**Hand-over after customer visit: chain winder for awning windows**

The customer makes top-hung timber windows for homes. They want a hand-cranked chain winder that sits on the sill, pushes the sash out and draws it shut, and locks with a key. Middle price range, white, 60,000 a year.

**It has to fit their windows**
- Sill: two 8-gauge countersunk wood screws, 266 mm apart.
- Sash: two 8-gauge screws, 30 mm apart and 11 mm above the sill. Seen from the room, their middle is about 25 mm inward of the left sill screw.
- The shut sash's inner face is 28 to 30 mm outside the line of the sill screws.
- Room for the body: 310 mm long, 46 mm high, 30 mm to the room side of the screws. Only the handle may stand beyond that. It must fold to within 20 mm of the face it sits on.
- Mass: 0.9 kg at most.

**Use**
- Sashes weigh up to 15 kg and are 600 mm tall or more. The bottom edge swings up as it goes out.
- At least 270 mm of opening, in no more than 22 turns.
- Pushing with 75 N must take no more than 45 N at the handle.
- The sash stays where it is left, without the key, against 75 N of wind either way.

**Key**
- Three settings: locked, child-safe and free. The key comes out in each, and the window can be wound shut in each.
- Locked: locking points no more than 2 mm of sash travel apart. The handle survives 80 N from someone forcing it.
- Child-safe: opens at least 80 mm for air, but a 125 mm ball must not pass.
- A 250 N pull on the sash must not damage anything, child-safe or locked.

**Surroundings**
Kitchens and bathrooms, with condensation, and rain on the sill when the window is left open. Nobody will service it.

**Design reasoning**

**What the brief comes down to**

Two targets pull against each other. At least 270 mm in 22 turns means 12.3 mm or more of chain per turn, which is a fast drive. Yet the sash must hold against 75 N without the key, which fast drives do not do by themselves. The load cases are a 75 N push, a 250 N pull and 80 N on a locked handle.

**1. Storing the chain: one fold**

The chain must carry push, so each link needs a deep back. In plan it is a band 11.3 mm wide.
- Stored straight, a 270 mm stroke needs about 327 mm of body, because the sash screws fix the exit near the left end. The limit is 310.
- Coiled, 270 × 11.3 mm is 3,050 mm², a disc of 62 mm even when packed solid. Between the room-side limit and the sash there are 58 mm.
- Folded once, it runs along the front, round a return wheel and back along the sash side. That fits a body 280 mm long and 45.5 mm deep, with a stroke of 305 mm.

**2. A chain that pushes**

The 28 links, alternately inner and outer, are stainless channels 0.8 mm thick at 12.7 mm pitch. They fold freely one way; the other way their backs butt, 6.1 mm from the rivet line. The backs are coined to a 0.07 mm gap, of which rivet play takes up 0.05, so a joint goes 0.02/6.1 rad = 0.19° past straight. Over 24 joints and 305 mm the bow is 305 × 0.079/8 = 3 mm. That keeps the thrust between rivets and backs.

A 600 mm sash opened 300 mm tilts 30°, or 1.25° for each joint outside. The inner links' lower holes are 0.1 mm oblong. With the rivet's play this allows 0.2/6.4 rad = 1.8°.

**3. A fast worm with its own brake**

A self-locking thread has a lead angle of about 6°. To feed 12.3 mm a turn through a pinion about as large as the sprocket, it would need a pitch radius of 12.3/(2π tan 6°) = 19 mm. Such a worm, 37 mm across, leaves no room for gears in a 46 mm height.

So the worm has four starts, a 5 mm pitch radius and a 30° lead. An idler takes its motion to a 16-tooth pinion, cast in one with the five-tooth sprocket. One crank turn feeds 5 × 12.7 × 4/16 = 15.9 mm.

The worm's thrust goes into one of two opposed 9° cones in a split bronze bush. Per newton of thrust the thread turns back with 5 × tan 30° = 2.9 N·mm. At a friction of 0.1 the cone resists with 0.1 × 5.1/sin 9° = 3.3 N·mm. Both grow with the load, so no preload has to be set. An O-ring adds drag when the chain is unloaded.

The price is effort: without friction, 75 N would take only 7.0 N at the knob. I estimate 23 to 32 N.

**4. A crank that clears the sill**

The axis is 32 mm up and the crank radius 27 mm; with 25 mm, the worst friction would take the effort past 45 N. With a level axis, the end of a 14.5 mm knob would run 2 mm into the sill. Tilted up 30°, the crank's boss passes about 5 mm above it and the knob's end about 21 mm. The 30° thread then stands upright where it meets the idler, so the idler's teeth can be straight for the pinion. Above the worm's middle they flare, to bear along a line.

The knob is held straight by a sprung spigot. Pulled out, it folds through 90°.

**5. Locking at the worm, restricting at the chain**

A bolt into the chain would catch once per 12.7 mm link. A ratchet of 11 teeth on the worm catches every 15.9/11 = 1.44 mm. Its sloped flanks lift the pawl, so the window still winds shut.

For child-safe opening, a stop on the worm would have to count turns and would put the pull through the gears. Instead a sprung zinc bar stands in the way of the chain's last, taller pin at the U-turn. The bar and the return wheel pass the load to one post of the housing. Winding in, the pin rides up the bar's ramp.

One key plug works both: a flat lets the pawl in, and a crank pin draws the bar back. The window's pull never goes through the wafers.

**6. A body that holds the axles**

With 250 N on the chain, the pinion carries 250 × 10.8/10 = 270 N, so the sprocket's axle takes 520 N, with the teeth's side thrust on top. A nylon body would be lighter but would creep at the axle seats. Zinc with 1.6 mm walls stays within the mass limit and casts the ribs, posts and stops in one piece. Nothing is sealed, so nothing in the drive is plain steel.

**Making 60,000 a year**

- **Housing, crank:** zinc die castings, drilled and powder coated white. The housing has 1° of draft and an open underside; its bores and underside are masked.
- **Worm, idler, sprocket, barrel, plug, restrictor bar:** zinc die castings, with slides where needed. Gear bores are drilled, the barrel is reamed and the worm's cones are turned.
- **Guide, insert, return wheel:** glass-filled nylon mouldings. **Knob and its cap:** acetal.
- **Links, end link, sash plate, base plate, lock cap:** pressed from 304 stainless. **Lock plate:** 420 stainless, hardened after blanking. **Wafers, key:** blanked brass; the key is nickel plated.
- **Rivets, stop pin, knob stem:** cold-headed stainless wire. **Springs:** coiled stainless wire.
- **Bush halves:** pressed and sintered bronze, cones sized, oil-filled.
- **Bought:** two 5 × 32 dowels as axles, 2 × 10 spring pin, M5 × 6 set screw, two 2.9 × 9.5 tapping screws, 8 × 1 O-ring, 8 mm retaining clip.

**Putting it together**

1. Rivet the chain straight, with the end link and its welded sash plate on the first rivet.
2. Lay guide and insert on the base plate. Fold the chain round sprocket and return wheel, lay it in and grease it.
3. Crimp the cap on the plug, then load its springs and wafers.
4. Screw the barrel up into the housing, insert the plug and clip it from inside.
5. Put O-ring and bush halves round the greased worm, press them in and stake the lip.
6. Fit idler, axles, lock plate, restrictor bar and their springs.
7. Lower the housing over the track and peen six posts under the base plate.
8. Assemble the knob on the crank, fit the crank, tighten its screw, and try the stroke and all three settings.

**Check against the brief**

| Target | Verdict |
|---|---|
| Sill screws 266 apart; sash screws 30 apart, 11 up, 25 inward | met: 266; 30, 11.2, 24.6 |
| Shut sash 28 to 30 mm outside the screws | met; the plate can come in to 27.8 |
| Body 310 long, 46 high, 30 to the room | met: 280, 41, 25 |
| Handle folds to within 20 mm | met: about 17 |
| Mass 0.9 kg | met: about 0.8 |
| 270 mm in 22 turns | met: 305 mm of chain in 19.2 |
| Sash's swing | met: 1.8° per joint, 1.25° needed |
| 45 N at the handle for 75 N | to be tested; estimate 23 to 32. With every friction at its worst, a 25 mm crank would take about 46 N; the 27 mm one takes 46 × 25/27 = 43 N. Those 2 N in hand rest on guessed friction, so the crank must be tried against 75 N |
| Holds against 75 N | to be tested; needs friction near 0.1. A 15 kg sash open 30° adds 147 × sin 30°/2 = 37 N inward, so the test must go to 112 N that way |
| Three settings, key out in each, always winds shut | met: the barrel has grooves for the wafers at every quarter turn, and pawl and bar both give way inward |
| Locking points 2 mm apart | met: 1.44; worm float and backlash add play |
| 80 N on the locked handle | to be tested; I expect the ratchet to strip somewhere above 102 N |
| Child-safe 80 to 125 mm | met: 93 to 100, play included |
| 250 N pull | to be tested; gear roots at about 120 MPa by estimate when locked. For child-safe, the bar's tip and its post must still be worked out |
| Damp | to be tested; the drive is stainless, zinc, bronze and plastics, greased. The barrel screws and clip have no material set yet and must be stainless. Life without servicing isn't shown: effort and holding must be tried again on a worn winder |
| Price | not costed |

Trade-offs, the first and last still open:
- If the chain is wound hard into the restrictor, the key must drag the bar free against an estimated 97 N greased, or 194 N dry. That is up to 194 × 3.4 = 660 N·mm at the key; the key's blade and the plug's pin must be worked out for it before release.
- A wafer one cut wrong catches by 0.45 mm at most, so the lock is a household one. All winders are keyed alike.
- The wall beside the worm's inner bearing is under 1 mm at one spot. The housing must gain metal there, unless a sum shows that the wall carries the worm's side thrust under the 250 N pull.

design.py (build123d, millimetres) builds the pieces and their assembly, and ends with product, the parts list, where each made piece names the folder of its shop programs. Its other words: bodies: what moves as one, the first standing still; joins: how the copies of a body hold; joints: a tree, each at 0 in the pose drawn; flexible: thin and springy; stops: copies that meet at the end of a range; couples: gears, screws, belts and cables; followers: pushed along until they touch; springs: their two ends; order: each copy with the way it comes from, and how far; show: about six seconds of the product at work; stands: false if it is held, hung or bolted down; mounted: what a wall, door or bench holds; beside: lies by the product; yearly: how many are made in a year; spec: the ratings, loads, sizes and flows of such a product. Part 1 of 2:

FILE: design.py
"""Key-lockable chain winder for an awning window. The room is at -y, the sash at +y, the sill at z = 0."""
from functools import cache
from math import acos, atan2, cos, degrees, pi, radians, sin, tan

from build123d import *


# Housing
LENGTH, DEPTH, HEIGHT, WALL, DRAFT = 280, 45.5, 41, 1.6, 1
BODY_W, CORNER_R, EDGE_R = 34.5, 9.5, 2
STEP_L, STEP_Z = 273, 19.5
LOW_FRONT_Z, LOW_BACK_Z = 19, 22
HUMP_X, HUMP_FLAT, HUMP_R = -28, 98, 48
FACE_Z, TILT, SHOULDER_Z, BACK_SLOPE = 20.5, 30, 28, 37
SILL_X, SILL_Y, SILL_D, SILL_CSK = 133, 25, 5, 10  # for 8-gauge countersunk wood screws
BASE_Z, BASE_T = 1.2, 0.8
POST_D, BOSS_D, TIP_L, PEEN_D, PEEN_H = 3, 5, 2.5, 4.8, 0.7
PLAY, END_PLAY, DRIFT = 0.2, 0.4, 0.8  # between two pieces, over a stack of them, and more over the casting's length

# Chain
PITCH, LINKS, STRIP, BEND_R = 12.7, 28, 0.8, 1.6
CROWN, BACK, FRONT, TAB = 7.1, 6.1, 4.2, 4.6  # from the rivet line; the last along it, past the rivet
INNER_W, OUTER_W = 6.4, 8.3
LINK_GAP = 0.07  # between the coined backs; under push the rivet's play takes up 0.05 of it
MOST_FOLD = 95  # where the next link but one is met
HEAD_D, HEAD_H = 7, 1.5
RIVET_D, TAIL_D, FOOT_D, FOOT_H, STOP_D, STOP_H = 4, 3, 5, 1.2, 5.5, 4.5
PIVOT_D, OBLONG = 4.1, 0.1  # the inner link's holes; the lower ones run on outward, so that the chain can curve up with the sash
CHAIN_X, FIRST_Y, STROKE, RESTRICTED = -107.3, 152.3, 305, 95
RUN_Y, TURN_X, TURN_R, RETURN_X = 9.6, 101.5, 12.7, 10  # the track
CHEEK_RIB, HEAD_RIB = (3.75, 5), (0.9, 2.4)  # from the rivet line
WHEEL_R, WHEEL_W, WHEEL_HUB, WHEEL_POST, FLUTES, FLUTE = 10.5, 3.5, 10, 6, 29, 0.3
GATE_ROOM = 0.7  # over the wheel's hub, for what is left of its gate
EAR_L, EAR_BACK, EAR_FRONT = 10, 6.6, 4.4
HEEL_W = 3
SASH_L, SASH_H, SASH_T, SASH_PITCH, SASH_D, SASH_CSK = 44, 20, 2, 30, 4.8, 8.4  # for 8-gauge countersunk wood screws
NOSE_W, NOSE_Y = 10, 50.8
FLOOR_T, GUIDE_R, GUIDE_GAP, GUIDE_T, PAD_D, GUIDE_INSET = 1.2, 22, 7.3, 3, 6, WALL + 0.25

# Drive
SPROCKET_TEETH, PINION_TEETH, IDLER_TEETH, STARTS = 5, 16, 15, 4
MODULE, PRESSURE, BACKLASH, TOOTH_DRAFT = 1.25, 30, 0.15, 0.5
GEAR_Z, PINION_W, IDLER_W, RIM_R, POCKET = 20, 5, 7, 6.3, 3
THROAT_R = (24, 18)  # along the two flanks of an idler's tooth; these fit the worm's thread
SPROCKET_W, SPROCKET_R, POCKET_R, FLANK_R, NECK_D, FLANGE_D = 4, 13.5, 2.3, 8, 8.4, 13
AXLE_D, AXLE_L, AXLE_Z, AXLE_SEAT = 5, 32, 0.4, 4.98
AXIS_Z = 32  # of spindle and lock; depths below are measured inward from the sloping face
SPINDLE_D, SQUARE, SPINDLE_L, NOTCH = 8, 6, 12, 0.8
BUSH_D, BUSH_END, LIP, SEAT_D = 14, 6.6, 0.6, 12.8
CONE_R, CONE_ANGLE, FLOAT, LAND = 4.9, 9, 0.4, 1  # the worm floats so far each way before a cone bears
RING_D, CORD, GROOVE_W = 8, 1, 1.3
THREAD_START, THREAD_END, RATCHET_END, SEAT, STUB_END, SOCKET_END, STUB_D = 7.6, 22.3, 24.9, 25.7, 28.3, 29, 5
RATCHET_TEETH, RATCHET_R, RATCHET_ROOT, RATCHET_BEVEL = 11, 6.2, 4.8, 1
RATCHET_LAND = 16  # degrees that a tooth's crest spans

# Crank and knob
CRANK_R, CRANK_TURN, HUB_D, HUB_GAP, HUB_END, SCREW_AT = 27, -22, 17, 1, 16, 8
ARM_W, ARM_H, BOSS_FROM, BOSS_END, PIVOT_AT, CRANK_PARTING = 9, 6.5, 3.2, 15.2, 9.2, 6.4
KNOB_D, KNOB_END_D, KNOB_L, CAP_D, CAP_T = 12, 14.5, 23, 10.4, 1.5
STEM_D, STEM_HEAD_D, HINGE_D, SPIGOT_D, SPIGOT_L, KNOB_PULL = 4.5, 8.4, 2, 8.5, 3, 5.5
KNOB_SEAT, KNOB_SPRING_L, KNOB_BORE, BEAD = 4, 13, 9.6, 0.24

# Lock
LOCK_X, LOCK_D, LOCK_HOLE, LOCK_CAP_T, LOCK_PROUD, KEYHOLE = 23.5, 16.5, 17, 0.4, 0.6, (3, 9)
CRIMP, CRIMP_AT = 0.3, 0.9
BARREL_D, LUG_X, LUG_AT, LUG_W, LUG_T, LUG_HOLE, PILOT_D, PILOT_L = 18, 12.5, 13, 7, 2.5, 3.2, 2.7, 8
PLUG_D, BORE_D, PLUG_HEAD, BARREL_END, CLIP_D, CAM_END, PIN_END = 13, 13.1, 2, 18.5, 8, 24.7, 27.2
THROW, PIN_ANGLE, PIN_D, PAWL_LIFT = 3.4, 30, 3, 2
WAFER_R, WAFER_W, WAFER_T, WAFER_LIFT, WAFER_FIRST, WAFER_PITCH = 6.4, 6, 1, 1.2, 5.5, 2.5
WAFER_SPRING_X, WAFER_SPRING_TOP, WAFER_SPRING_L = 4.1, 1.8, 4.8
KEY_W, KEY_T, CUTS, BITTING = 6, 2, {"Low": 1.8, "Middle": 2.4, "High": 3}, ["Middle", "Low", "High", "Middle", "Low"]
KEY_SINK = 0.15  # the wafers press the key so far off the plug's axis, onto the keyway's drafted floor
PLATE_END, PLATE_T, PLATE_TOP, PLATE_FOOT, PLATE_RIBS = 24.9, 2, 3, -10.4, (-52, 4)
HOOK_W, FINGER_W, FINGER_L = 4, 2.4, 11
BAR_W, BAR_T, BAR_REACH, BAR_RIB, RIB_T, EYE_W = 8, 3, 12.6, 52, 4, 13.6
BAR_JOG, BAR_SPRING_X, BAR_SPRING_L, PEG_L, WINDOW_W, BAR_DRAFT = 40, 63.5, 13, 3, 4.3, 2
WEB_T, WEB_DROP, WEB_PARTING = 3, 1, 1.6  # the restrictor's web under the plug's pin, by which the key draws it back even with the chain taut

# What follows from these
FLOOR_Z = BASE_Z + BASE_T + FLOOR_T
LEDGE_Z = FLOOR_Z + FOOT_H
CHAIN_Z = LEDGE_Z + PLAY + OUTER_W / 2
CHEEK_Z = CHAIN_Z + OUTER_W / 2 + PLAY  # just over the links
BAR_Z = CHEEK_Z + HEAD_H  # just over the rivets
WRAP_R = PITCH / 2 / sin(pi / SPROCKET_TEETH)
WORM_R = STARTS * MODULE / sin(radians(TILT)) / 2
LEAD = 2 * pi * WORM_R * tan(radians(TILT))
GEAR_Y, TURN_Y = RUN_Y + WRAP_R, RUN_Y + TURN_R
SPROCKET_X = CHAIN_X + WRAP_R
IDLER_X = SPROCKET_X + (PINION_TEETH + IDLER_TEETH) * MODULE / 2
WORM_X = IDLER_X + IDLER_TEETH * MODULE / 2 + WORM_R
AXLES = [(SPROCKET_X, GEAR_Y), (IDLER_X, GEAR_Y)]
POSTS = [(-130, 9), (-130, 38.5), (130, 9), (130, 38.5), (-60, 38.5), (-5, 17.5), (TURN_X, TURN_Y)]
BOSS_Z = GEAR_Z + IDLER_W + 0.05
AXLE_DEPTH = AXLE_Z + AXLE_L + 0.5 - BOSS_Z
WAIST = (LIP + BUSH_END) / 2
GROOVE_R = WAFER_R + WAFER_LIFT
PIN_AT = Vector(0, -THROW).rotate(Axis.Z, PIN_ANGLE)
BAR_TRAVEL = PIN_AT.X - PIN_AT.Y - PLAY
PADS = [(PLATE_RIBS[0], TURN_Y - 3), (TURN_X + 11, TURN_Y + 7)]  # under the pawl and under the stop pin
NOSE_X = CHAIN_X - GUIDE_GAP - NOSE_W / 2
HOME = NOSE_Y - EAR_L - FIRST_Y
FEED = SPROCKET_TEETH * PITCH * STARTS / PINION_TEETH / 360  # chain per degree of the crank
LEAN = tan(radians(DRAFT))
AXIS_Y = FACE_Z * LEAN + (AXIS_Z - FACE_Z) * tan(radians(TILT))
FACE = Pos(0, AXIS_Y, AXIS_Z) * Rot(90 - TILT, 0, 0)  # x along the sill, y up the sloping face, z out of it
MESH = (GEAR_Y - AXIS_Y) / cos(radians(TILT))  # the depth at which the worm passes the idler
WORM, LOCK = FACE * Pos(WORM_X, 0), FACE * Pos(LOCK_X, 0)
CRANK = WORM * Rot(0, 0, CRANK_TURN)
KNOB = CRANK * Pos(0, -CRANK_R, BOSS_END)
LOCK_SPRING = LOCK * Pos(PLUG_D / 2 + HOOK_W, 0, PLATE_T / 2 - PLATE_END)
LOCK_SPRING_L = BAR_RIB - RIB_T / 2 - 0.15 - LOCK_SPRING.position.X
BAR_SPRING = Pos(BAR_SPRING_X, TURN_Y, BAR_Z + BAR_T / 2)
LUGS = Pos(0, 0, -LUG_AT) * Rot(TILT - 90, 0, 0) * Pos(0, 0, LUG_T / 2)  # their seat on the barrel, level in the housing
BARREL_SCREWS = [LOCK * LUGS * Pos(x, 0) for x in (-LUG_X, LUG_X)]  # z up into the housing
WAFERS = [(-WAFER_FIRST - k * WAFER_PITCH, (-1) ** k) for k in range(len(BITTING))]  # place, and side of the spring
UP, DOWN = (Align.CENTER, Align.CENTER, Align.MIN), (Align.CENTER, Align.CENTER, Align.MAX)


@cache
def track(out=0):
    """The line of the rivets, or a line so far outside it: in at the mouth, round the sprocket, along the front and back."""
    with BuildLine() as line:
        Line((CHAIN_X - out, DEPTH + STROKE), (CHAIN_X - out, GEAR_Y))
        CenterArc((SPROCKET_X, GEAR_Y), WRAP_R + out, 180, 90)
        Line((SPROCKET_X, RUN_Y - out), (TURN_X, RUN_Y - out))
        CenterArc((TURN_X, TURN_Y), TURN_R + out, -90, 180)
        Line((TURN_X, TURN_Y + TURN_R + out), (RETURN_X, TURN_Y + TURN_R + out))
    return line.wire()


def rivet_places(first_y):
    """Each rivet lies on the track, one pitch from the last."""
    run, places = DEPTH + STROKE - first_y, [Vector(CHAIN_X, first_y)]
    for _ in range(LINKS):
        place = places[-1]
        while (short := PITCH - (place - places[-1]).length) > 1e-5:
            run += short
            place = track() @ (run / track().length)
        places.append(place)
    return places


def bearing(vector):
    return degrees(atan2(vector.Y, vector.X))


RIVETS = rivet_places(FIRST_Y)
HEADINGS = [-90] + [bearing(b - a) for a, b in zip(RIVETS, RIVETS[1:])]
FOLDS = [(b - a + 180) % 360 - 180 for a, b in zip(HEADINGS, HEADINGS[1:])]
END_STOP_X = rivet_places(FIRST_Y + HOME + STROKE)[-1].X - STOP_D / 2
CATCH_Y = rivet_places(FIRST_Y + HOME + RESTRICTED)[-1].Y - STOP_D / 2 - TURN_Y
POCKET_TURN = bearing(next(p for p in RIVETS if p.Y < GEAR_Y) - Vector(SPROCKET_X, GEAR_Y))


def turned(points):
    """A body of revolution about z, from (radius, z) or (radius, z, corner radius)."""
    with BuildPart() as body:
        with BuildSketch(Plane.XZ):
            add(rounded(points))
        revolve(axis=Axis.Z)
    return body.part


def rounded(points):
    """A polygon from (x, y) or (x, y, corner radius)."""
    with BuildSketch() as outline:
        Polygon(*[p[:2] for p in points])
        for x, y, radius in (p for p in points if len(p) == 3):
            fillet(outline.vertices().sort_by_distance((x, y, 0))[0], radius)
    face = outline.face()
    return face if face.normal_at().Z > 0 else -face


def gear_outline(teeth, helix=0, stock=(0, 0)):
    """Involute teeth in the section across the axis, the first along x; stock stands on their two flanks."""
    slant = cos(radians(helix))
    pitch_r = teeth * MODULE / slant / 2
    base_r = pitch_r * cos(atan2(tan(radians(PRESSURE)), slant))
    involute = lambda r: tan(angle := acos(min(base_r / r, 1))) - angle
    half = lambda r: pi / teeth / 2 - BACKLASH / 2 / slant / pitch_r + involute(pitch_r) - involute(r)
    at = lambda r, tooth, side: Vector(r, 0).rotate(Axis.Z, 360 * tooth / teeth + side * degrees(half(r) + stock[side > 0] / base_r))
    radii = [pitch_r + MODULE * f + min(stock) for f in (-1.15, -0.6, 0, 0.5, 0.9)]
    root, tip = radii[0], radii[-1]
    with BuildSketch() as outline:
        with BuildLine():
            for k in range(teeth):
                for side in (-1, 1):
                    Spline([at(r, k, side) for r in radii])
                RadiusArc(at(tip, k, -1), at(tip, k, 1), -tip)
                RadiusArc(at(root, k, 1), at(root, k + 1, -1), -root)
        make_face()
    return outline.sketch


def band(inner, outer):
    """The strip between two lines outside the track."""
    with BuildSketch() as strip:
        with BuildLine():
            add([track(inner), track(outer)])
            for end in (0, 1):
                Line(track(inner) @ end, track(outer) @ end)
        make_face()
    return strip.sketch


@cache
def shell(inset):
    """The housing's outer form, or the form so far inside it."""
    eave = (FACE_Z * LEAN + inset, FACE_Z - inset * tan(radians(TILT / 2)))
    shoulder = (BODY_W - SHOULDER_Z * LEAN - inset, SHOULDER_Z - inset * tan(radians(45 - BACK_SLOPE / 2)))
    front, back = Axis((*eave, 0), (tan(radians(TILT)), 1, 0)), Axis((*shoulder, 0), (-1, tan(radians(BACK_SLOPE)), 0))
    ridge = front.intersect(back)
    with BuildPart() as body:
        with BuildSketch(Plane.XZ):
            with Locations((HUMP_X, HEIGHT - HUMP_R)):
                SlotCenterToCenter(HUMP_FLAT, 2 * (HUMP_R - inset))
        extrude(amount=-BODY_W)
        with BuildSketch(Plane.YZ):
            Polygon((0, -2 * HUMP_R), (BODY_W, -2 * HUMP_R), (BODY_W, LOW_BACK_Z - inset), (0, LOW_FRONT_Z - inset))
        extrude(amount=LENGTH, both=True)
        fillet(body.edges().filter_by(GeomType.ELLIPSE), 4 + inset)
        with BuildSketch(Plane.YZ):
            add(rounded([(inset, 0), (BODY_W - inset, 0), (*shoulder, 5 - inset), (ridge.X, ridge.Y), (*eave, 4 - inset)]))
        extrude(amount=LENGTH, both=True, mode=Mode.INTERSECT)
        with BuildSketch():
            x, r = LENGTH / 2 - inset, CORNER_R - inset
            add(rounded([(-x, inset, r), (x, inset, r), (x, BODY_W - inset, 3 - inset), (-x, BODY_W - inset, 3 - inset)]))
        extrude(amount=HEIGHT + 1, taper=DRAFT, mode=Mode.INTERSECT)
    return body.part


def drilled_hole(d, depth, cone=0.6):
    """Along z; depth is that of the full diameter, and cone the height of its point as a share of the radius."""
    return turned([(0, -1), (d / 2, -1), (d / 2, depth), (0, depth + cone * d / 2)])


def cored_hole(d, depth):
    """Along z, as a tapered pin of the die leaves it; d is that of its mouth."""
    return turned([(0, 0), (d / 2, 0), (d / 2 - 0.2, depth), (0, depth)])


def mouth():
    """The notch in the sash-side wall that chain and nose pass."""
    with BuildPart() as notch:
        with BuildSketch():
            left, right = NOSE_X - NOSE_W / 2 - 0.3, CHAIN_X + EAR_FRONT + 0.5
            Polygon((left, DEPTH - 3), (right, DEPTH - 3), (right, DEPTH + 3), (left, DEPTH + 3))
        extrude(amount=BAR_Z, taper=DRAFT)
    return notch.part


def step(inset):
    """The low step along the sash side."""
    with BuildPart() as body:
        with BuildSketch():
            with Locations((0, DEPTH - inset - 8)):
                RectangleRounded(STEP_L - 2 * inset, 16, 1.5 - inset / 2)
        extrude(amount=STEP_Z - inset, taper=DRAFT)
        if not inset:
            fillet(body.edges().group_by(Axis.Z)[-1], 1)
    return body.part


@cache
def room():
    """The hollow of the housing, less the ribs and bosses that hang in it"""
    with BuildPart() as plate_ribs:  # bear on the lock plate's front face and upper edge
        with BuildSketch(Plane.XY.offset(BAR_Z)):
            with Locations([(x, BODY_W) for x in PLATE_RIBS]):
                Rectangle(WALL, 27)
        extrude(amount=HEIGHT, taper=-DRAFT)
        with Locations(FACE * Pos(0, PLATE_TOP + END_PLAY, PLATE_T + END_PLAY - PLATE_END)):
            Box(LENGTH, 30, 30, align=(Align.CENTER, Align.MAX, Align.MAX), mode=Mode.SUBTRACT)
    with BuildPart() as bar_ribs:  # straddles the restrictor
        with BuildSketch(Plane.XY.offset(BAR_Z)):
            with Locations((BAR_RIB, TURN_Y)):
                Rectangle(RIB_T, 2 * BAR_W)
        extrude(amount=HEIGHT, taper=-DRAFT)
        with Locations((0, TURN_Y, BAR_Z)):
            Box(LENGTH, BAR_W + 2 * PLAY, BAR_T + END_PLAY, align=UP, mode=Mode.SUBTRACT)
        with BuildSketch(Plane.XY.offset(BAR_Z)):  # a peg in its window seats the spring and stops the bar
            with Locations((BAR_SPRING_X - PEG_L / 2, TURN_Y)):
                Rectangle(PEG_L - 0.1, WINDOW_W - 0.6)
        extrude(amount=HEIGHT, taper=-DRAFT)
        with BuildSketch(Plane.XY.offset(BAR_Z + BAR_T + 0.7)):  # keeps that spring down
            with Locations((BAR_SPRING_X + BAR_SPRING_L / 2 - 1, TURN_Y)):
                Rectangle(BAR_SPRING_L, WALL)
        extrude(amount=HEIGHT, taper=-DRAFT)
        with BuildSketch(Plane.XY.offset(BAR_Z + BAR_T + END_PLAY)):  # keeps the bar's eye down
            with Locations((TURN_X, TURN_Y)):
                Circle(WHEEL_HUB / 2)
        extrude(amount=HEIGHT, taper=-DRAFT)
    with BuildPart() as bush_boss:
        with BuildSketch(Plane(WORM)):
            r = BUSH_D / 2 + 2
            Circle(r)
            Polygon((0.1 - r, -1), (r - 0.1, -1), (r + 0.5, 15), (-r - 0.5, 15))
        extrude(amount=-BUSH_END - 1)
        with BuildSketch(Plane.XY.offset(BOSS_Z + END_PLAY)):  # room for the idler
            with Locations(AXLES[1]):
                Circle((IDLER_TEETH / 2 + 1) * MODULE + END_PLAY)
        extrude(amount=-BOSS_Z, taper=-DRAFT, mode=Mode.SUBTRACT)
    with BuildPart() as barrel_bosses:
        with BuildSketch(*BARREL_SCREWS):
            Circle(LUG_W / 2 - 0.5)
        extrude(amount=HEIGHT, taper=-DRAFT)
    with BuildPart() as hollow:
        add([shell(WALL), step(WALL)])
        add([plate_ribs.part, bar_ribs.part, bush_boss.part, barrel_bosses.part], mode=Mode.SUBTRACT)
        with BuildSketch(Plane.XY.offset(CHEEK_Z)):  # holds the links down by their cheeks, clear of the stop pin
            add(band(*CHEEK_RIB))
            split(bisect_by=Plane.YZ.offset(END_STOP_X - 4))
            with Locations((LOCK_X, RUN_Y)):
                Rectangle(BARREL_D, PITCH, mode=Mode.SUBTRACT)
        extrude(amount=HEIGHT - CHEEK_Z, taper=-DRAFT, mode=Mode.SUBTRACT)
        with BuildSketch(Plane.XY.offset(BAR_Z)):  # round the sprocket, where they swing inward, by the rivets' heads
            add(band(*HEAD_RIB))
            split(bisect_by=Plane.YZ.offset(END_STOP_X - 4), keep=Keep.BOTTOM)
        extrude(amount=HEIGHT - BAR_Z, taper=-DRAFT, mode=Mode.SUBTRACT)
        with BuildSketch(Plane.XY.offset(CHEEK_Z)):  # two pads hold the guide down
            with Locations((SPROCKET_X - 13, GEAR_Y - 13), (TURN_X + TURN_R + 6.5, TURN_Y)):
                Circle(2)
        extrude(amount=HEIGHT, taper=-DRAFT, mode=Mode.SUBTRACT)
        with BuildSketch(Plane.XY.offset(BASE_Z + BASE_T)):  # bosses that the base plate lies on
            with Locations(POSTS):
                Circle(BOSS_D / 2)
            with Locations(POSTS[-1]):  # this one carries the return wheel and the restrictor
                Circle(WHEEL_POST / 2)
        extrude(amount=HEIGHT, taper=-DRAFT, mode=Mode.SUBTRACT)
        extrude(sill_bosses(0), amount=HEIGHT, taper=-DRAFT, mode=Mode.SUBTRACT)
        with BuildSketch(Plane.XY.offset(BOSS_Z + 2 * END_PLAY)):  # the axles' bosses, tied to the walls and to each other
            with Locations(AXLES):
                Rectangle(WALL - PLAY, 2 * GEAR_Y)
            with Locations(((SPROCKET_X + IDLER_X) / 2, GEAR_Y)):
                Rectangle(IDLER_X - SPROCKET_X, WALL - PLAY)
        extrude(amount=HEIGHT - GEAR_Z, taper=-DRAFT, mode=Mode.SUBTRACT)
        with BuildSketch(Plane.XY.offset(BOSS_Z)):
            with Locations(AXLES):
                Circle(NECK_D / 2)
        extrude(amount=HEIGHT, taper=-DRAFT, mode=Mode.SUBTRACT)
        with BuildSketch(Plane.XY.offset(BAR_Z)):  # end stop, where the two ribs meet
            with Locations((END_STOP_X, RUN_Y)):
                add(rounded([(0, -4.4), (0, 1.8), (-3, 1.8), (-6, -1.6), (-6, -4.4)]))
        extrude(amount=HEIGHT, taper=-DRAFT, mode=Mode.SUBTRACT)
        with BuildSketch(Plane.XY.offset(CHEEK_Z)):  # seat of the worm's stub
            with Locations((WORM_X, BODY_W - 4)):
                Rectangle(8, 8)
        extrude(amount=HEIGHT, taper=-DRAFT, mode=Mode.SUBTRACT)
    return hollow.part

@cache
def make_housing(bored=True, peened=True):
    crown = [f for f in shell(0).faces() if abs(f.normal_at().Y) < 0.1 and f.normal_at().Z > 0.3]
    crown_edges = [e for f in crown for e in f.edges()]
    with BuildPart() as housing:
        add(shell(0).fillet(EDGE_R, [e for e in crown_edges if crown_edges.count(e) == 1]))
        add(step(0))
        add([room(), mouth()], mode=Mode.SUBTRACT)
        with Locations((-SILL_X, SILL_Y), (SILL_X, SILL_Y)):
            add(sill_hole(), mode=Mode.SUBTRACT)
        with Locations(LOCK * Pos(0, 0, 2)):  # a dot for each position of the key
            with PolarLocations(LOCK_D / 2 + 2.5, 3, 180, 270):
                Sphere(2.25, mode=Mode.SUBTRACT)
        with Locations([(x, y, BASE_Z + BASE_T) for x, y in POSTS]):
            Cylinder(POST_D / 2, BASE_T, align=DOWN)
        with Locations([(x, y, BASE_Z) for x, y in POSTS[:-1]]):  # the wheel's post only stands in its slot
            if peened:
                Cylinder(PEEN_D / 2, PEEN_H, align=DOWN)
            else:  # a tapered tip finds its slot
                Cone(1, POST_D / 2, TIP_L, align=DOWN)
        with Locations([(x, y, BOSS_Z) for x, y in AXLES]):
            add(drilled_hole(AXLE_SEAT, AXLE_DEPTH) if bored else cored_hole(AXLE_D - 0.6, AXLE_DEPTH), mode=Mode.SUBTRACT)
        with Locations(BARREL_SCREWS):
            add(cored_hole(PILOT_D, PILOT_L), mode=Mode.SUBTRACT)
        if bored:
            with Locations(WORM * Rot(180, 0, 0)):
                add([drilled_hole(BUSH_D, BUSH_END, 0), drilled_hole(SEAT_D, SEAT, 0), drilled_hole(STUB_D + PLAY, SOCKET_END, 0.36)], mode=Mode.SUBTRACT)
            with Locations(LOCK * Rot(180, 0, 0)):
                add(drilled_hole(LOCK_HOLE, WALL + 1, 0), mode=Mode.SUBTRACT)
        if peened:  # a ring punch stakes a lip over the bush, under the crank's hub
            r = BUSH_D / 2
            with Locations(WORM):
                add(turned([(r - LIP, 0), (r + PLAY, 0), (r + PLAY, -LIP), (r - LIP, -LIP)]))
                add(turned([(r + 0.25, 0), (r + 0.25, 1), (r + 1.05, 1), (r + 1.05, 0), (r + 0.65, -0.7)]), mode=Mode.SUBTRACT)
    return housing.part


def sill_bosses(gap):
    """They reach down through the base plate, so that the sill screws clamp on solid metal."""
    with BuildSketch() as bosses:
        with Locations((-SILL_X - 4, SILL_Y), (SILL_X + 4, SILL_Y)):
            SlotCenterToCenter(8, SILL_D + 4 + 2 * gap)
    return bosses.sketch


def sill_hole():
    top = LOW_FRONT_Z + (LOW_BACK_Z - LOW_FRONT_Z) * SILL_Y / BODY_W
    return turned([(0, 0), (SILL_D / 2 + 0.2, 0), (SILL_D / 2, top - (SILL_CSK - SILL_D) / 2), (SILL_CSK / 2 + 0.5, top + 0.5), (0, top + 0.5)])


def make_base_plate():
    """The two axles place it; its other holes are slots along the housing."""
    gap = WALL + END_PLAY
    x, step_x, y = (LENGTH - DRIFT) / 2 - gap, (STEP_L - DRIFT) / 2 - gap, BODY_W - gap
    half = [(x, gap, CORNER_R - gap), (x, y, 1), (step_x, y, 0.8), (step_x, DEPTH - gap, 1)]
    with BuildPart() as plate:
        with BuildSketch():
            add(rounded(half + [(-x, y, r) for x, y, r in reversed(half)]))
            with Locations(AXLES):
                Circle((AXLE_D + PLAY) / 2, mode=Mode.SUBTRACT)
            for places, d in ((POSTS, POST_D + END_PLAY), (PADS, PAD_D + 2 * END_PLAY)):
                with Locations(places):
                    SlotCenterToCenter(DRIFT, d, mode=Mode.SUBTRACT)
            add(sill_bosses(DRIFT), mode=Mode.SUBTRACT)
        extrude(amount=BASE_T)
    return plate.part


def ledge_grooves():
    """They core the guide's two straight ledges from below, so that it shrinks evenly and stays flat."""
    end, runs = TURN_X + 5, [(SPROCKET_X - 3, GUIDE_INSET, RUN_Y - FOOT_D / 2), (RETURN_X + 3, TURN_Y + TURN_R + FOOT_D / 2, DEPTH - GUIDE_INSET)]
    with BuildSketch(Plane.XY.offset(BASE_Z + BASE_T)) as grooves:
        for start, front, back in runs:
            with Locations(((start + end) / 2, (front + back) / 2)):
                SlotCenterToCenter(end - start, back - front - 2 * FLOOR_T)
    return grooves.sketch


def make_guide():
    """A tray whose ledge leads the rivets' feet and whose walls back the chain in its two turns. All but its nose"""
    gap, foot = GUIDE_INSET, track(FOOT_D / 2 + 0.03)
    left, right = NOSE_X - NOSE_W / 2, TURN_X + TURN_R + GUIDE_GAP + WALL
    with BuildPart() as guide:
        with BuildSketch(Plane.XY.offset(BASE_Z + BASE_T)):
            add(rounded([(left, gap, 4), (right, gap, 4), (right, DEPTH - gap, 4), (left, DEPTH - gap)]))
        extrude(amount=FLOOR_T + FOOT_H)
        with BuildSketch(Plane.XY.offset(FLOOR_Z)):
            with BuildLine():
                add(foot)
                Polyline(foot @ 1, (RETURN_X, DEPTH + STROKE), foot @ 0)
            make_face()
        extrude(amount=FOOT_H, mode=Mode.SUBTRACT)
        extrude(ledge_grooves(), amount=FOOT_H, taper=DRAFT, mode=Mode.SUBTRACT)
        fillet(guide.edges(Select.LAST).group_by(Axis.Z)[-1], FLOOR_T / 4)
        with BuildLine(mode=Mode.PRIVATE) as corner:
            bend = CenterArc((CHAIN_X - GUIDE_GAP + GUIDE_R, RUN_Y - GUIDE_GAP + GUIDE_R), GUIDE_R + GUIDE_T / 2, 180, 58)
            Line(bend @ 0, (bend @ 0) + (0, 18))
        with BuildLine(mode=Mode.PRIVATE) as turn:
            CenterArc((TURN_X - 1.5, TURN_Y), TURN_R + GUIDE_GAP + WALL / 2, -60, 120)
        with BuildSketch(Plane.XY.offset(LEDGE_Z)):
            SlotArc(corner.wire(), GUIDE_T - 0.1)
            SlotArc(turn.wire(), WALL)
        extrude(amount=CHEEK_Z - LEDGE_Z, taper=DRAFT)
        with BuildSketch(Plane.XY.offset(BASE_Z + BASE_T)):
            with Locations((NOSE_X, NOSE_Y - 6)):
                RectangleRounded(NOSE_W, 12, 1)
        extrude(amount=BAR_Z - PLAY - BASE_Z - BASE_T, taper=DRAFT)
        fillet(guide.edges().group_by(Axis.Z)[-1], 0.5)
        with BuildSketch(Plane.XY.offset(BASE_Z + BASE_T)):
            with Locations((NOSE_X, NOSE_Y - 6)):
                RectangleRounded(NOSE_W - 2 * WALL, 12 - 2 * WALL, 1)
        extrude(amount=BAR_Z - PLAY - WALL - BASE_Z - BASE_T, taper=DRAFT, mode=Mode.SUBTRACT)
        with BuildSketch(Plane.XY.offset(BASE_Z + BASE_T)):  # pads through the base plate pass the stops' loads to the sill
            with Locations(PADS):
                Circle(PAD_D / 2)
        extrude(amount=0.1 - BASE_Z - BASE_T, taper=DRAFT)
        with BuildSketch(Plane.XY.offset(BASE_Z + BASE_T)):
            with Locations(AXLES):
                Circle(AXLE_D / 2 + PLAY)
            for places, d in ((POSTS[4:6], BOSS_D), (POSTS[6:], WHEEL_POST)):
                with Locations(places):
                    SlotCenterToCenter(DRIFT, d + END_PLAY)
        extrude(amount=FLOOR_T + FOOT_H, mode=Mode.SUBTRACT)
    return guide.part


def make_insert():
    """The island between the chain's two runs. It carries idler, lock plate, return wheel, restrictor and the restrictor's spring."""
    left, rest = IDLER_X + 4, TURN_X - WHEEL_R - 3
    with BuildPart() as insert:
        with BuildSketch(Plane.XY.offset(LEDGE_Z)):  # cradles of the lock plate; the thick one takes the pawl's load
            for x, thickness in zip(PLATE_RIBS, (RIB_T, WALL)):
                with Locations((x, TURN_Y)):
                    Rectangle(thickness, 14.5)
        extrude(amount=BAR_Z + 3 - LEDGE_Z, taper=0.5)
        with Locations(FACE * Pos(0, PLATE_FOOT - 0.05, -PLATE_END - 0.05)):
            Box(LENGTH, 30, 30, align=(Align.CENTER, Align.MIN, Align.MIN), mode=Mode.SUBTRACT)
        with BuildSketch(Plane.XY.offset(FLOOR_Z)):
            with Locations(((left + TURN_X) / 2, TURN_Y)):
                SlotCenterToCenter(TURN_X - left, 2 * TURN_R - FOOT_D - 1.2)
        extrude(amount=FOOT_H)
        with BuildSketch(Plane.XY.offset(LEDGE_Z)):  # spine
            with Locations(((IDLER_X + rest) / 2, TURN_Y)):
                Rectangle(rest - IDLER_X, WALL)
        extrude(amount=4, taper=0.5)
        with BuildSketch(Plane.XY.offset(LEDGE_Z)):  # rests of the restrictor
            with Locations((BAR_RIB, TURN_Y), (rest, TURN_Y)):
                Rectangle(WALL, BAR_W)
        extrude(amount=BAR_Z - 0.05 - LEDGE_Z, taper=0.5)
        with BuildSketch(Plane.XY.offset(LEDGE_Z)):  # bed of its spring
            with Locations((BAR_SPRING_X + BAR_SPRING_L / 2, TURN_Y)):
                Rectangle(BAR_SPRING_L, WALL)
        extrude(amount=BAR_Z - 0.6 - LEDGE_Z, taper=0.5)
        with BuildSketch(Plane.XY.offset(LEDGE_Z)):  # pillar of the idler
            with Locations(AXLES[1]):
                Circle(NECK_D / 2 + PLAY)
        extrude(amount=GEAR_Z - 0.3 - LEDGE_Z, taper=0.5)
        with BuildSketch(Plane.XY.offset(FLOOR_Z)):
            with Locations(AXLES[1]):
                Circle(AXLE_D / 2 + 0.25)
            for place, d in ((POSTS[5], BOSS_D), (POSTS[6], WHEEL_POST)):
                with Locations(place):
                    SlotCenterToCenter(DRIFT, d + END_PLAY)
        extrude(amount=GEAR_Z - FLOOR_Z, taper=0.5, mode=Mode.SUBTRACT)
    return insert.part


def make_return_wheel():
    """About the middle of the chain. It runs between the cheeks in the U-turn; pulled taut, the rivets bed in its flutes."""
    low, top, bore, flute_r = LEDGE_Z + 0.05 - CHAIN_Z, BAR_Z - GATE_ROOM - CHAIN_Z, WHEEL_POST / 2 + 0.25, RIVET_D / 2 + 0.1
    hub, waist = WHEEL_HUB / 2, WHEEL_W / 2
    with BuildPart() as wheel:
        with BuildSketch():
            Circle(WHEEL_R)
            with PolarLocations(WHEEL_R - FLUTE + flute_r, FLUTES):
                Circle(flute_r, mode=Mode.SUBTRACT)
        extrude(amount=WHEEL_W / 2, both=True)
        add(turned([(0, low), (hub - 0.1, low), (hub, 0), (hub - 0.1, top), (0, top)]))
        add(turned([(0, low), (bore + 0.06, low), (bore, waist), (bore + (top - waist) * LEAN, top, 0.3), (hub - 1, top), (hub - 1, top + 1), (0, top + 1)]), mode=Mode.SUBTRACT)
    return wheel.part


def channel(width, inset=0, run_on=0):
    """The solid form of a link, or the form so far inside it: a crowned back at -y with rounded edges."""
    with BuildPart() as form:
        with BuildSketch():
            with BuildLine():
                ThreePointArc((0, inset - BACK), (PITCH / 2, inset - CROWN), (PITCH, inset - BACK))
                Polyline((PITCH, inset - BACK), (PITCH, FRONT + run_on), (0, FRONT + run_on), (0, inset - BACK))
            make_face()
        extrude(amount=width / 2 - inset, both=True)
        fillet(form.edges().filter_by(GeomType.CIRCLE), BEND_R + STRIP - inset)
    return form.part


def cheek(outer, front=FRONT):
    """It runs on past its two rivets, at x = 0 and x = PITCH."""
    end = [(-0.5, front, 1), (-TAB, 2.2, 1), (-TAB, -2, 1), (-1, -HEAD_D / 2, 1)] if outer else [(-FRONT, front, 4), (-FRONT, -HEAD_D / 2, 3.5)]
    return rounded(end + [(PITCH - x, y, r) for x, y, r in reversed(end)])


def link_holes(outer, upper):
    """The rivets fill the outer link's holes, and turn in the inner link's."""
    with BuildSketch() as holes:
        if outer or upper:
            Circle((PIVOT_D if not outer else RIVET_D if upper else TAIL_D) / 2)
        else:
            with Locations((-OBLONG / 2, 0)):
                SlotCenterToCenter(OBLONG, PIVOT_D)
        mirror(about=Plane.YZ.offset(PITCH / 2))
    return holes.sketch


def make_link(outer):
    """A channel whose back butts on those of its neighbours."""
    width = OUTER_W if outer else INNER_W
    with BuildPart() as link:
        add(channel(width))
        add(channel(width, STRIP, 1), mode=Mode.SUBTRACT)
        with Locations((PITCH / 2, 0)):
            Box(PITCH - LINK_GAP, 20, 20, mode=Mode.INTERSECT)
        for z in (width / 2 - STRIP, -width / 2):
            extrude(Pos(0, 0, z) * cheek(outer), amount=STRIP, dir=(0, 0, 1))
            extrude(Pos(0, 0, z) * link_holes(outer, z > 0), amount=STRIP, dir=(0, 0, 1), mode=Mode.SUBTRACT)
    return link.part


def make_outer_link():
    return make_link(outer=True)


def make_inner_link():
    return make_link(outer=False)


def make_pin(head, spun):
    """A shouldered rivet: the shoulder keeps the joint free when the tail is spun into a foot."""
    top, r = OUTER_W / 2, TAIL_D / 2
    tail = FOOT_H * (FOOT_D / TAIL_D) ** 2
    foot = [(FOOT_D / 2, -top), (FOOT_D / 2, -top - FOOT_H), (0, -top - FOOT_H)] if spun else [(r, -top - tail), (0, -top - tail)]
    with BuildPart() as pin:
        add(turned([(0, top), (RIVET_D / 2, top), (RIVET_D / 2, STRIP - top), (r, STRIP - top), (r, -top), *foot]))
        with Locations((0, 0, top)):
            add(head)
    return pin.part


def make_rivet(spun=True):
    with BuildPart() as dome:
        with BuildSketch(Plane.XZ):
            with BuildLine():
                rim = Polyline((0, HEAD_H), (0, 0), (HEAD_D / 2, 0), (HEAD_D / 2, 0.3))
                TangentArc(rim @ 0, rim @ 1, tangent=(1, 0))
            make_face()
        revolve(axis=Axis.Z)
    return make_pin(dome.part, spun)


def make_stop_pin(spun=True):
    return make_pin(turned([(0, 0), (STOP_D / 2, 0), (STOP_D / 2, STOP_H, 0.3), (0, STOP_H)]), spun)


def make_end_link():
    """A clevis on the first rivet, its web toward the sash. The first link's back butts on its heel."""
    with BuildPart() as link:
        with BuildSketch():
            add(rounded([(-EAR_BACK, EAR_L), (-EAR_BACK, -TAB + 0.8, 0.8), (EAR_FRONT - 2, -TAB + 0.8, 1), (EAR_FRONT, -1.5, 1), (EAR_FRONT, EAR_L)]))
        extrude(amount=OUTER_W / 2, both=True)
        fillet(link.edges().filter_by(Axis.X).group_by(Axis.Y)[-1], 2 * STRIP)
        with BuildSketch(Plane.YZ):
            with Locations((EAR_L - STRIP - 10, 0)):
                RectangleRounded(20, OUTER_W - 2 * STRIP, STRIP)
        extrude(amount=10, both=True, mode=Mode.SUBTRACT)
        for d, side in ((RIVET_D, UP), (TAIL_D, DOWN)):
            Cylinder(d / 2, OUTER_W, align=side, mode=Mode.SUBTRACT)
        root = 2 * STRIP - BACK
        with Locations((root, EAR_L)):  # relief of the heel's bend
            Box(10, 2 * STRIP, OUTER_W - 4 * STRIP, align=(Align.MAX, Align.MAX, Align.CENTER), mode=Mode.SUBTRACT)
        with BuildSketch():  # heel
            add(rounded([(root + 1, EAR_L), (-BACK, EAR_L, 2 * STRIP), (-BACK, LINK_GAP / 2), (STRIP - BACK, LINK_GAP / 2), (STRIP - BACK, EAR_L - STRIP, STRIP), (root + 1, EAR_L - STRIP)]))
        extrude(amount=HEEL_W / 2, both=True)
    return link.part


def make_sash_plate():
    """Its slots open downward, so that it lifts off once its two screws are backed out. z points to the room."""
    with BuildPart() as plate:
        with BuildSketch():
            RectangleRounded(SASH_L, SASH_H, 1.5)
            with GridLocations(SASH_PITCH, 0, 2, 1):
                with Locations((0, -SASH_H / 2)):
                    SlotCenterToCenter(SASH_H, SASH_D, 90, mode=Mode.SUBTRACT)
        extrude(amount=SASH_T)
        with Locations((-SASH_PITCH / 2, 0, SASH_T), (SASH_PITCH / 2, 0, SASH_T)):
            CounterSinkHole(SASH_D / 2, SASH_CSK / 2, counter_sink_angle=90)
    return plate.part


def axle_bore(low, top, drilled):
    """Cored from both ends and drilled through, with a lead-in at the top."""
    r = AXLE_D / 2
    bore = [(r + 0.05, low), (r + 0.05, top - 0.45)] if drilled else [(r - 0.15, low), (r - 0.35, (low + top) / 2), (r - 0.15, top - 0.65)]
    return turned([(0, low), *bore, (r + 0.5, top), (0, top)])


def gear_pocket(top):
    """Cored between hub and rim."""
    hub = NECK_D / 2
    return turned([(hub, top), (hub + 0.1, top - POCKET, 0.5), (RIM_R - 0.1, top - POCKET, 0.5), (RIM_R, top)])


def make_sprocket(drilled=True):
    """About the middle of the chain. The pinion is cast on its neck."""
    chord, low, top = WRAP_R * cos(pi / SPROCKET_TEETH), FLOOR_Z + 0.1 - CHAIN_Z, BOSS_Z - END_PLAY - CHAIN_Z
    seat, thin = GEAR_Z - CHAIN_Z, -PINION_W * tan(radians(TOOTH_DRAFT))
    with BuildSketch() as tooth:
        Circle(SPROCKET_R)
        for side in (-1, 1):
            with Locations((chord, side * (FLANK_R + POCKET_R - PITCH / 2))):
                Circle(FLANK_R, mode=Mode.INTERSECT)
        split(bisect_by=Plane.YZ.offset(chord))
    with BuildPart() as sprocket:
        with BuildSketch(Plane.XY.offset(SPROCKET_W / 2)):
            RegularPolygon(WRAP_R, SPROCKET_TEETH, rotation=POCKET_TURN)
            with PolarLocations(0, SPROCKET_TEETH, POCKET_TURN + 180 / SPROCKET_TEETH):
                add(tooth.sketch)
            with PolarLocations(WRAP_R, SPROCKET_TEETH, POCKET_TURN):
                Circle(POCKET_R, mode=Mode.SUBTRACT)
        extrude(amount=-SPROCKET_W, taper=DRAFT)
        add(turned([(0, low), (NECK_D / 2 - 0.1, low), (NECK_D / 2, SPROCKET_W / 2), (NECK_D / 2, seat - 2), (FLANGE_D / 2, seat),
                    (NECK_D / 2, seat + PINION_W - POCKET - 1), (NECK_D / 2 - 0.1, top), (0, top)]))
        loft([Pos(0, 0, seat) * gear_outline(PINION_TEETH), Pos(0, 0, seat + PINION_W) * gear_outline(PINION_TEETH, 0, (thin, thin))])
        add([gear_pocket(seat + PINION_W), axle_bore(low, top, drilled)], mode=Mode.SUBTRACT)
    return sprocket.part


def make_idler(drilled=True):
    """Straight teeth for the pinion below; above the worm's middle they flare into a half throat, which meets the thread along a line."""
    throat, tip = AXIS_Z - MESH * sin(radians(TILT)) - GEAR_Z, (IDLER_TEETH / 2 + 1) * MODULE
    stock = lambda rise: [rise ** 2 / 2 / radius if rise > 0 else rise * tan(radians(TOOTH_DRAFT)) for radius in THROAT_R]
    with BuildPart() as idler:
        loft([Pos(0, 0, z) * gear_outline(IDLER_TEETH, 0, stock(z - throat)) for z in range(IDLER_W + 1)])
        add(turned([(tip - MODULE - 0.2, 0), (tip + 1, 0), (tip + 1, MODULE + 1.2)]), mode=Mode.SUBTRACT)  # lead-in, and room for the ratchet
        add([gear_pocket(IDLER_W), axle_bore(0, IDLER_W, drilled)], mode=Mode.SUBTRACT)
    return idler.part


def cones(along, shift=0, stock=0):
    """A point on each of the two brake cones, so far from their waist: the outer, then the inner."""
    return [(CONE_R + stock + (along - LAND / 2 - shift) * tan(radians(CONE_ANGLE)), side * along - WAIST) for side in (1, -1)]


def ratchet_room():
    """The ratchet is bevelled to clear the idler."""
    r, z = RATCHET_R - RATCHET_BEVEL, -THREAD_END
    return turned([(0, z), (r, z), (r + 4, z - 4.4), (r + 4, -2 * SEAT), (0, -2 * SEAT)])

def make_worm(stock=0):
    """Notched square spindle, two brake cones with a groove between, four left-hand starts, ratchet and stub. z = 0 is the housing's face.
    The cones are cast with stock and turned, as their size sets the float."""
    length, groove = THREAD_END - THREAD_START, RING_D / 2 + 0.1
    (outer_end, inner_end), (outer_start, inner_start) = cones(WAIST, FLOAT, stock), cones(GROOVE_W / 2, FLOAT, stock)
    with BuildPart() as worm:
        with BuildSketch(Plane.XY.offset(-THREAD_END), mode=Mode.PRIVATE) as threads:
            add(gear_outline(STARTS, 90 - TILT), rotation=180 / STARTS - CRANK_TURN + 360 * (THREAD_END - MESH) / LEAD)
        add(Solid.extrude_linear_with_rotation(threads.sketch.face(), (0, 0, -THREAD_END), (0, 0, length), -360 * length / LEAD))
        add(turned([(0, -THREAD_START), (inner_end[0] - stock, -THREAD_START), inner_end, inner_start, (groove, inner_start[1], 0.2), (groove, outer_start[1], 0.2),
                    outer_start, outer_end, (SPINDLE_D / 2, HUB_GAP), (0, HUB_GAP)]))
        with BuildSketch(Plane.XY.offset(HUB_GAP)):
            RectangleRounded(SQUARE, SQUARE, 1)
        extrude(amount=SPINDLE_L - HUB_GAP)
        chamfer(worm.edges().group_by(Axis.Z)[-1], 0.5)
        with BuildSketch(Plane.YZ):  # takes the set screw's point
            with Locations((SQUARE / 2 - NOTCH, SCREW_AT)):
                add(rounded([(0, -2.2), (1, -3.2), (1, 3.2), (0, 2.2)]))
        extrude(amount=SQUARE, both=True, mode=Mode.SUBTRACT)
        with BuildSketch(Plane.XY.offset(-RATCHET_END)):
            Polygon(*[Vector(r, 0).rotate(Axis.Z, 360 * k / RATCHET_TEETH + lag - CRANK_TURN)
                      for k in range(RATCHET_TEETH) for r, lag in ((RATCHET_ROOT, -3), (RATCHET_ROOT, 2), (RATCHET_R, 2), (RATCHET_R, 2 + RATCHET_LAND))])
        ratchet = extrude(amount=RATCHET_END - THREAD_END, mode=Mode.PRIVATE)
        add(ratchet & ratchet_room())
        add(turned([(0, -RATCHET_END), (STUB_D / 2, -RATCHET_END), (STUB_D / 2, -STUB_END, 0.3), (0, -STUB_END)]))
    return worm.part


def bush_bore():
    (outer_end, inner_end), land = cones(WAIST - LIP), cones(LAND / 2)
    return [outer_end, *land, inner_end]


def make_bush():
    """One of two halves round the worm's waist. Push or pull on the chain drives a cone of the worm into it, and that
    friction outweighs the thread's torque, so the sash stays where it is wound. z = 0 is the housing's face."""
    r, lead_in = BUSH_D / 2 + 0.02, 0.25
    with BuildPart() as bush:
        add(turned([(r, -LIP), (r, lead_in - BUSH_END), (r - lead_in, -BUSH_END), *reversed(bush_bore())]))
        split(bisect_by=Plane.ZX)
    return bush.part


def make_crank(drilled=True):
    """Hub on the spindle's axis, arm toward -y, and a boss whose slot lets the knob fold toward -x."""
    slot_w = STEM_D + PLAY
    with BuildPart() as slot:
        with BuildSketch(Plane.XY.offset(PIVOT_AT - slot_w / 2)):
            with Locations((slot_w / 2 - 6, -CRANK_R)):
                RectangleRounded(12, slot_w, 2.2)
        extrude(amount=10, taper=-0.5)
        fillet(slot.edges().group_by(Axis.Z)[0], 2)
    hub = turned([(0, HUB_GAP), (HUB_D / 2 - 0.1, HUB_GAP, 0.4), (HUB_D / 2, CRANK_PARTING, 20), (HUB_D / 2 - 0.3, HUB_END, 3), (0, HUB_END)])
    boss = turned([(0, BOSS_FROM), (KNOB_D / 2 + 0.1, BOSS_FROM, 1.5), (KNOB_D / 2 + PLAY, CRANK_PARTING, 20), (KNOB_D / 2, BOSS_END, 0.6), (0, BOSS_END)])
    with BuildPart() as crank:
        with BuildSketch(Plane.XZ):
            with BuildLine():
                EllipticalCenterArc((0, CRANK_PARTING), ARM_W / 2, ARM_H, start_angle=0, arc_size=180)
                EllipticalCenterArc((0, CRANK_PARTING), ARM_W / 2, ARM_W / 4, start_angle=180, arc_size=180)
            make_face()
        extrude(amount=CRANK_R)
        add([hub, Pos(0, -CRANK_R) * boss])
        fillet(crank.edges(Select.NEW), 1.2)
        with Locations((0, -CRANK_R, BOSS_END)):
            Cylinder(SPIGOT_D / 2 + 0.1, SPIGOT_L + PLAY, align=DOWN, mode=Mode.SUBTRACT)
        add(slot.part, mode=Mode.SUBTRACT)
        with BuildSketch(Plane.XY.offset(HUB_GAP)):
            RectangleRounded(SQUARE + END_PLAY, SQUARE + END_PLAY, 0.8)
        extrude(amount=SPINDLE_L + 0.5 - HUB_GAP, taper=0.5, mode=Mode.SUBTRACT)
        with BuildSketch(Plane.XY.offset(BOSS_FROM)):  # the arm is cored from behind
            with Locations((0, -CRANK_R / 2 - 1)):
                SlotOverall(8, 3, 90)
        extrude(amount=ARM_H, taper=2, mode=Mode.SUBTRACT)
        if drilled:
            with BuildSketch(Plane.ZX):  # M5
                with Locations((SCREW_AT, 0)):
                    Circle(2.5)
            extrude(amount=HUB_D, mode=Mode.SUBTRACT)
            with Locations(Pos(0, -CRANK_R - KNOB_D / 2, PIVOT_AT) * Rot(-90, 0, 0)):
                add(drilled_hole(HINGE_D, KNOB_D - 1), mode=Mode.SUBTRACT)
    return crank.part


def bead():
    """The ring by which the cap snaps into the knob, from under the cap's flange"""
    r = KNOB_BORE / 2
    return [(r, 0), (r, -1.6), (r + BEAD, -1.9), (r + BEAD, -2.3), (r, -3)]


def make_knob():
    """Its spigot locks it straight in the crank's boss; pulled out against the spring, it can fold."""
    bore, stop = STEM_D / 2 + 0.1, KNOB_SEAT + KNOB_SPRING_L - KNOB_PULL
    return turned([(bore, -SPIGOT_L), (SPIGOT_D / 2 - 0.1, -SPIGOT_L, 0.3), (SPIGOT_D / 2, 0), (KNOB_D / 2, 0, 0.4), (KNOB_END_D / 2, KNOB_L - 2.5, 10),
                   (KNOB_END_D / 2 - 0.6, KNOB_L, 1.2), (CAP_D / 2 + 0.1, KNOB_L), (CAP_D / 2 + 0.1, KNOB_L - 1), *[(r, z + KNOB_L - 1) for r, z in bead()],
                   (KNOB_BORE / 2 - 0.1, stop), (3.6, stop), (3.5, KNOB_SEAT), (bore + 0.06, KNOB_SEAT)])


def make_knob_cap():
    r = KNOB_BORE / 2 - 1
    return turned([(0, CAP_T), (CAP_D / 2, CAP_T, 0.4), (CAP_D / 2, 0), *bead(), (r, -3), (r - 0.1, 0), (0, 0)])


def make_knob_stem(drilled=True):  # its foot lies in the crank's slot
    r, pivot, head = STEM_D / 2, PIVOT_AT - BOSS_END, KNOB_SEAT + KNOB_SPRING_L
    with BuildPart() as stem:
        add(turned([(0, pivot - r), (r, pivot - r, r - PLAY), (r, head, 0.2), (STEM_HEAD_D / 2, head), (STEM_HEAD_D / 2, head + 1.5, 0.4), (0, head + 1.5)]))
        if drilled:
            with Locations((0, 0, pivot)):
                Cylinder(HINGE_D / 2 + 0.05, STEM_HEAD_D, rotation=(90, 0, 0), mode=Mode.SUBTRACT)
    return stem.part


def make_plug():
    """Head, stop lug, wafer slots, clip groove, a cam with one flat for the lock plate, and a crank pin that draws the restrictor back."""
    r, head, face, groove = PLUG_D / 2, LOCK_D / 2 - LOCK_CAP_T, LOCK_PROUD - LOCK_CAP_T, BARREL_END + 0.1
    with BuildPart() as plug:
        add(turned([(0, face), (head, face, 0.8), (head, -CRIMP_AT), (head - CRIMP, 0.3 - PLUG_HEAD), (head - CRIMP, 0.1 - PLUG_HEAD), (r, 0.05 - PLUG_HEAD), (r, PLAY - groove), (CLIP_D / 2, -groove),
                    (CLIP_D / 2, -groove - 1.05), (r, -groove - 1.05 - PLAY), (r, -CAM_END), (0, -CAM_END)]))
        with BuildSketch(Plane.XY.offset(-1)):
            Rectangle(WAFER_W + 0.5, LOCK_D, align=(Align.CENTER, Align.MIN))
            Circle(GROOVE_R + 0.1, mode=Mode.INTERSECT)
        extrude(amount=1.2 - 2 * PLUG_HEAD)
        with Locations((0, PAWL_LIFT - r, -groove - 0.5)):
            Box(PLUG_D, r, 10, align=(Align.CENTER, Align.MAX, Align.MAX), mode=Mode.SUBTRACT)
        with Locations((PIN_AT.X, PIN_AT.Y, -CAM_END)):
            Cylinder(PIN_D / 2, PIN_END - CAM_END, align=DOWN)
        with BuildSketch(Plane.ZX):
            with Locations([(z, 0) for z, side in WAFERS]):
                Rectangle(WAFER_T + 0.15, WAFER_W + 0.15)
        extrude(amount=r, both=True, taper=-0.6, mode=Mode.SUBTRACT)
        with BuildSketch(Plane.XZ.offset(-WAFER_SPRING_TOP)):
            with Locations([(side * (WAFER_SPRING_X - 0.05), z) for z, side in WAFERS]):
                Rectangle(2.3, 2.15)
        extrude(amount=PLUG_D, taper=-0.6, mode=Mode.SUBTRACT)
        add(keyway(), mode=Mode.SUBTRACT)
    return plug.part


def keyway():
    with BuildPart() as slot:
        with BuildSketch(Plane.XY.offset(1 - BARREL_END)):
            Rectangle(KEY_T + 0.15, KEY_W + 0.15)
        extrude(amount=BARREL_END, taper=-0.6)
    return slot.part


def barrel_bore():
    """As cast: a bore with four grooves for the wafers, and half a ring for the plug's stop lug."""
    groove_w = WAFER_W + PLAY
    with BuildPart() as bore:
        with BuildSketch(Plane.XY.offset(-BARREL_END)):
            Rectangle(groove_w, LOCK_D)
            Rectangle(LOCK_D, groove_w)
            Circle(GROOVE_R, mode=Mode.INTERSECT)
            Circle(BORE_D / 2 - 0.3)
        extrude(amount=BARREL_END, taper=-0.6)
        with BuildSketch(Plane.XY.offset(-2 * PLUG_HEAD)):
            Circle(GROOVE_R + 0.3)
            split(bisect_by=Plane.ZX.offset(-WAFER_W / 2 - 0.3))
        extrude(amount=2 * PLUG_HEAD)
    return bore.part


def make_barrel(reamed=True):
    """The plug's carrier, screwed up into the hump by two level lugs. Its bore is reamed straight, so that a wafer one cut wrong still catches."""
    with BuildPart() as barrel:
        with Locations((0, 0, -PLUG_HEAD)):
            Cylinder(BARREL_D / 2, BARREL_END - PLUG_HEAD, align=DOWN)
        with BuildSketch(LUGS):
            SlotCenterToCenter(2 * LUG_X, LUG_W)
        extrude(amount=-LUG_T)
        add(barrel_bore(), mode=Mode.SUBTRACT)
        if reamed:
            Cylinder(BORE_D / 2, BARREL_END, align=DOWN, mode=Mode.SUBTRACT)
            with Locations(LUGS * Pos(-LUG_X, 0), LUGS * Pos(LUG_X, 0)):
                Cylinder(LUG_HOLE / 2, LUG_T, align=DOWN, mode=Mode.SUBTRACT)
    return barrel.part


def make_lock_cap(crimp=CRIMP):
    """Its rim is rolled in behind the plug's head."""
    r, t, skirt = LOCK_D / 2, LOCK_CAP_T, 0.3 - PLUG_HEAD
    rim = [(r, -CRIMP_AT), (r - crimp, skirt), (r - t - crimp, skirt), (r - t, -CRIMP_AT)]
    with BuildPart() as cap:
        add(turned([(0, LOCK_PROUD), (r, LOCK_PROUD, 0.8 + t), *rim, (r - t, LOCK_PROUD - t, 0.8), (0, LOCK_PROUD - t)]))
        with BuildSketch():
            RectangleRounded(*KEYHOLE, 0.4)
        extrude(amount=1, mode=Mode.SUBTRACT)
    return cap.part


def make_wafer(cut):
    """Drawn as the key holds it, just inside the plug. The window's top rides on the key's cut; the spring bears on the lug."""
    lug = WAFER_SPRING_TOP - WAFER_SPRING_L + WAFER_LIFT
    with BuildPart() as wafer:
        with BuildSketch():
            Circle(WAFER_R)
            Rectangle(WAFER_W, PLUG_D, mode=Mode.INTERSECT)
            with Locations((WAFER_SPRING_X + 0.85, lug)):
                RectangleRounded(3, 1.2, 0.3, align=Align.MAX)
            with Locations((0, cut)):
                RectangleRounded(KEY_T + END_PLAY, KEY_W + 0.3, 0.2, align=(Align.CENTER, Align.MAX), mode=Mode.SUBTRACT)
        extrude(amount=WAFER_T / 2, both=True)
    return wafer.part


def make_key():
    """The blade points along x from its shoulder."""
    half, tip = KEY_W / 2, BARREL_END - 1.2
    cuts = [(LOCK_PROUD - z + dx, CUTS[name] + KEY_SINK) for (z, side), name in zip(WAFERS, BITTING) for dx in (-0.6, 0.6)]
    with BuildPart() as key:
        with BuildSketch():
            add(rounded([(0, half), (3.5, half), *cuts, (tip + LOCK_PROUD, CUTS["Low"] - WAFER_LIFT - 0.1), (tip - 0.5, -half, 1), (0, -half), (0, -5.5, 1), (-4, -5.5, 2), (-8, -10, 3),
                         (-23, -10, 7), (-23, 10, 7), (-8, 10, 3), (-4, 5.5, 2), (0, 5.5, 1)]))
            with Locations((-17, 0)):
                Circle(2.5, mode=Mode.SUBTRACT)
        extrude(amount=KEY_T)
    return key.part
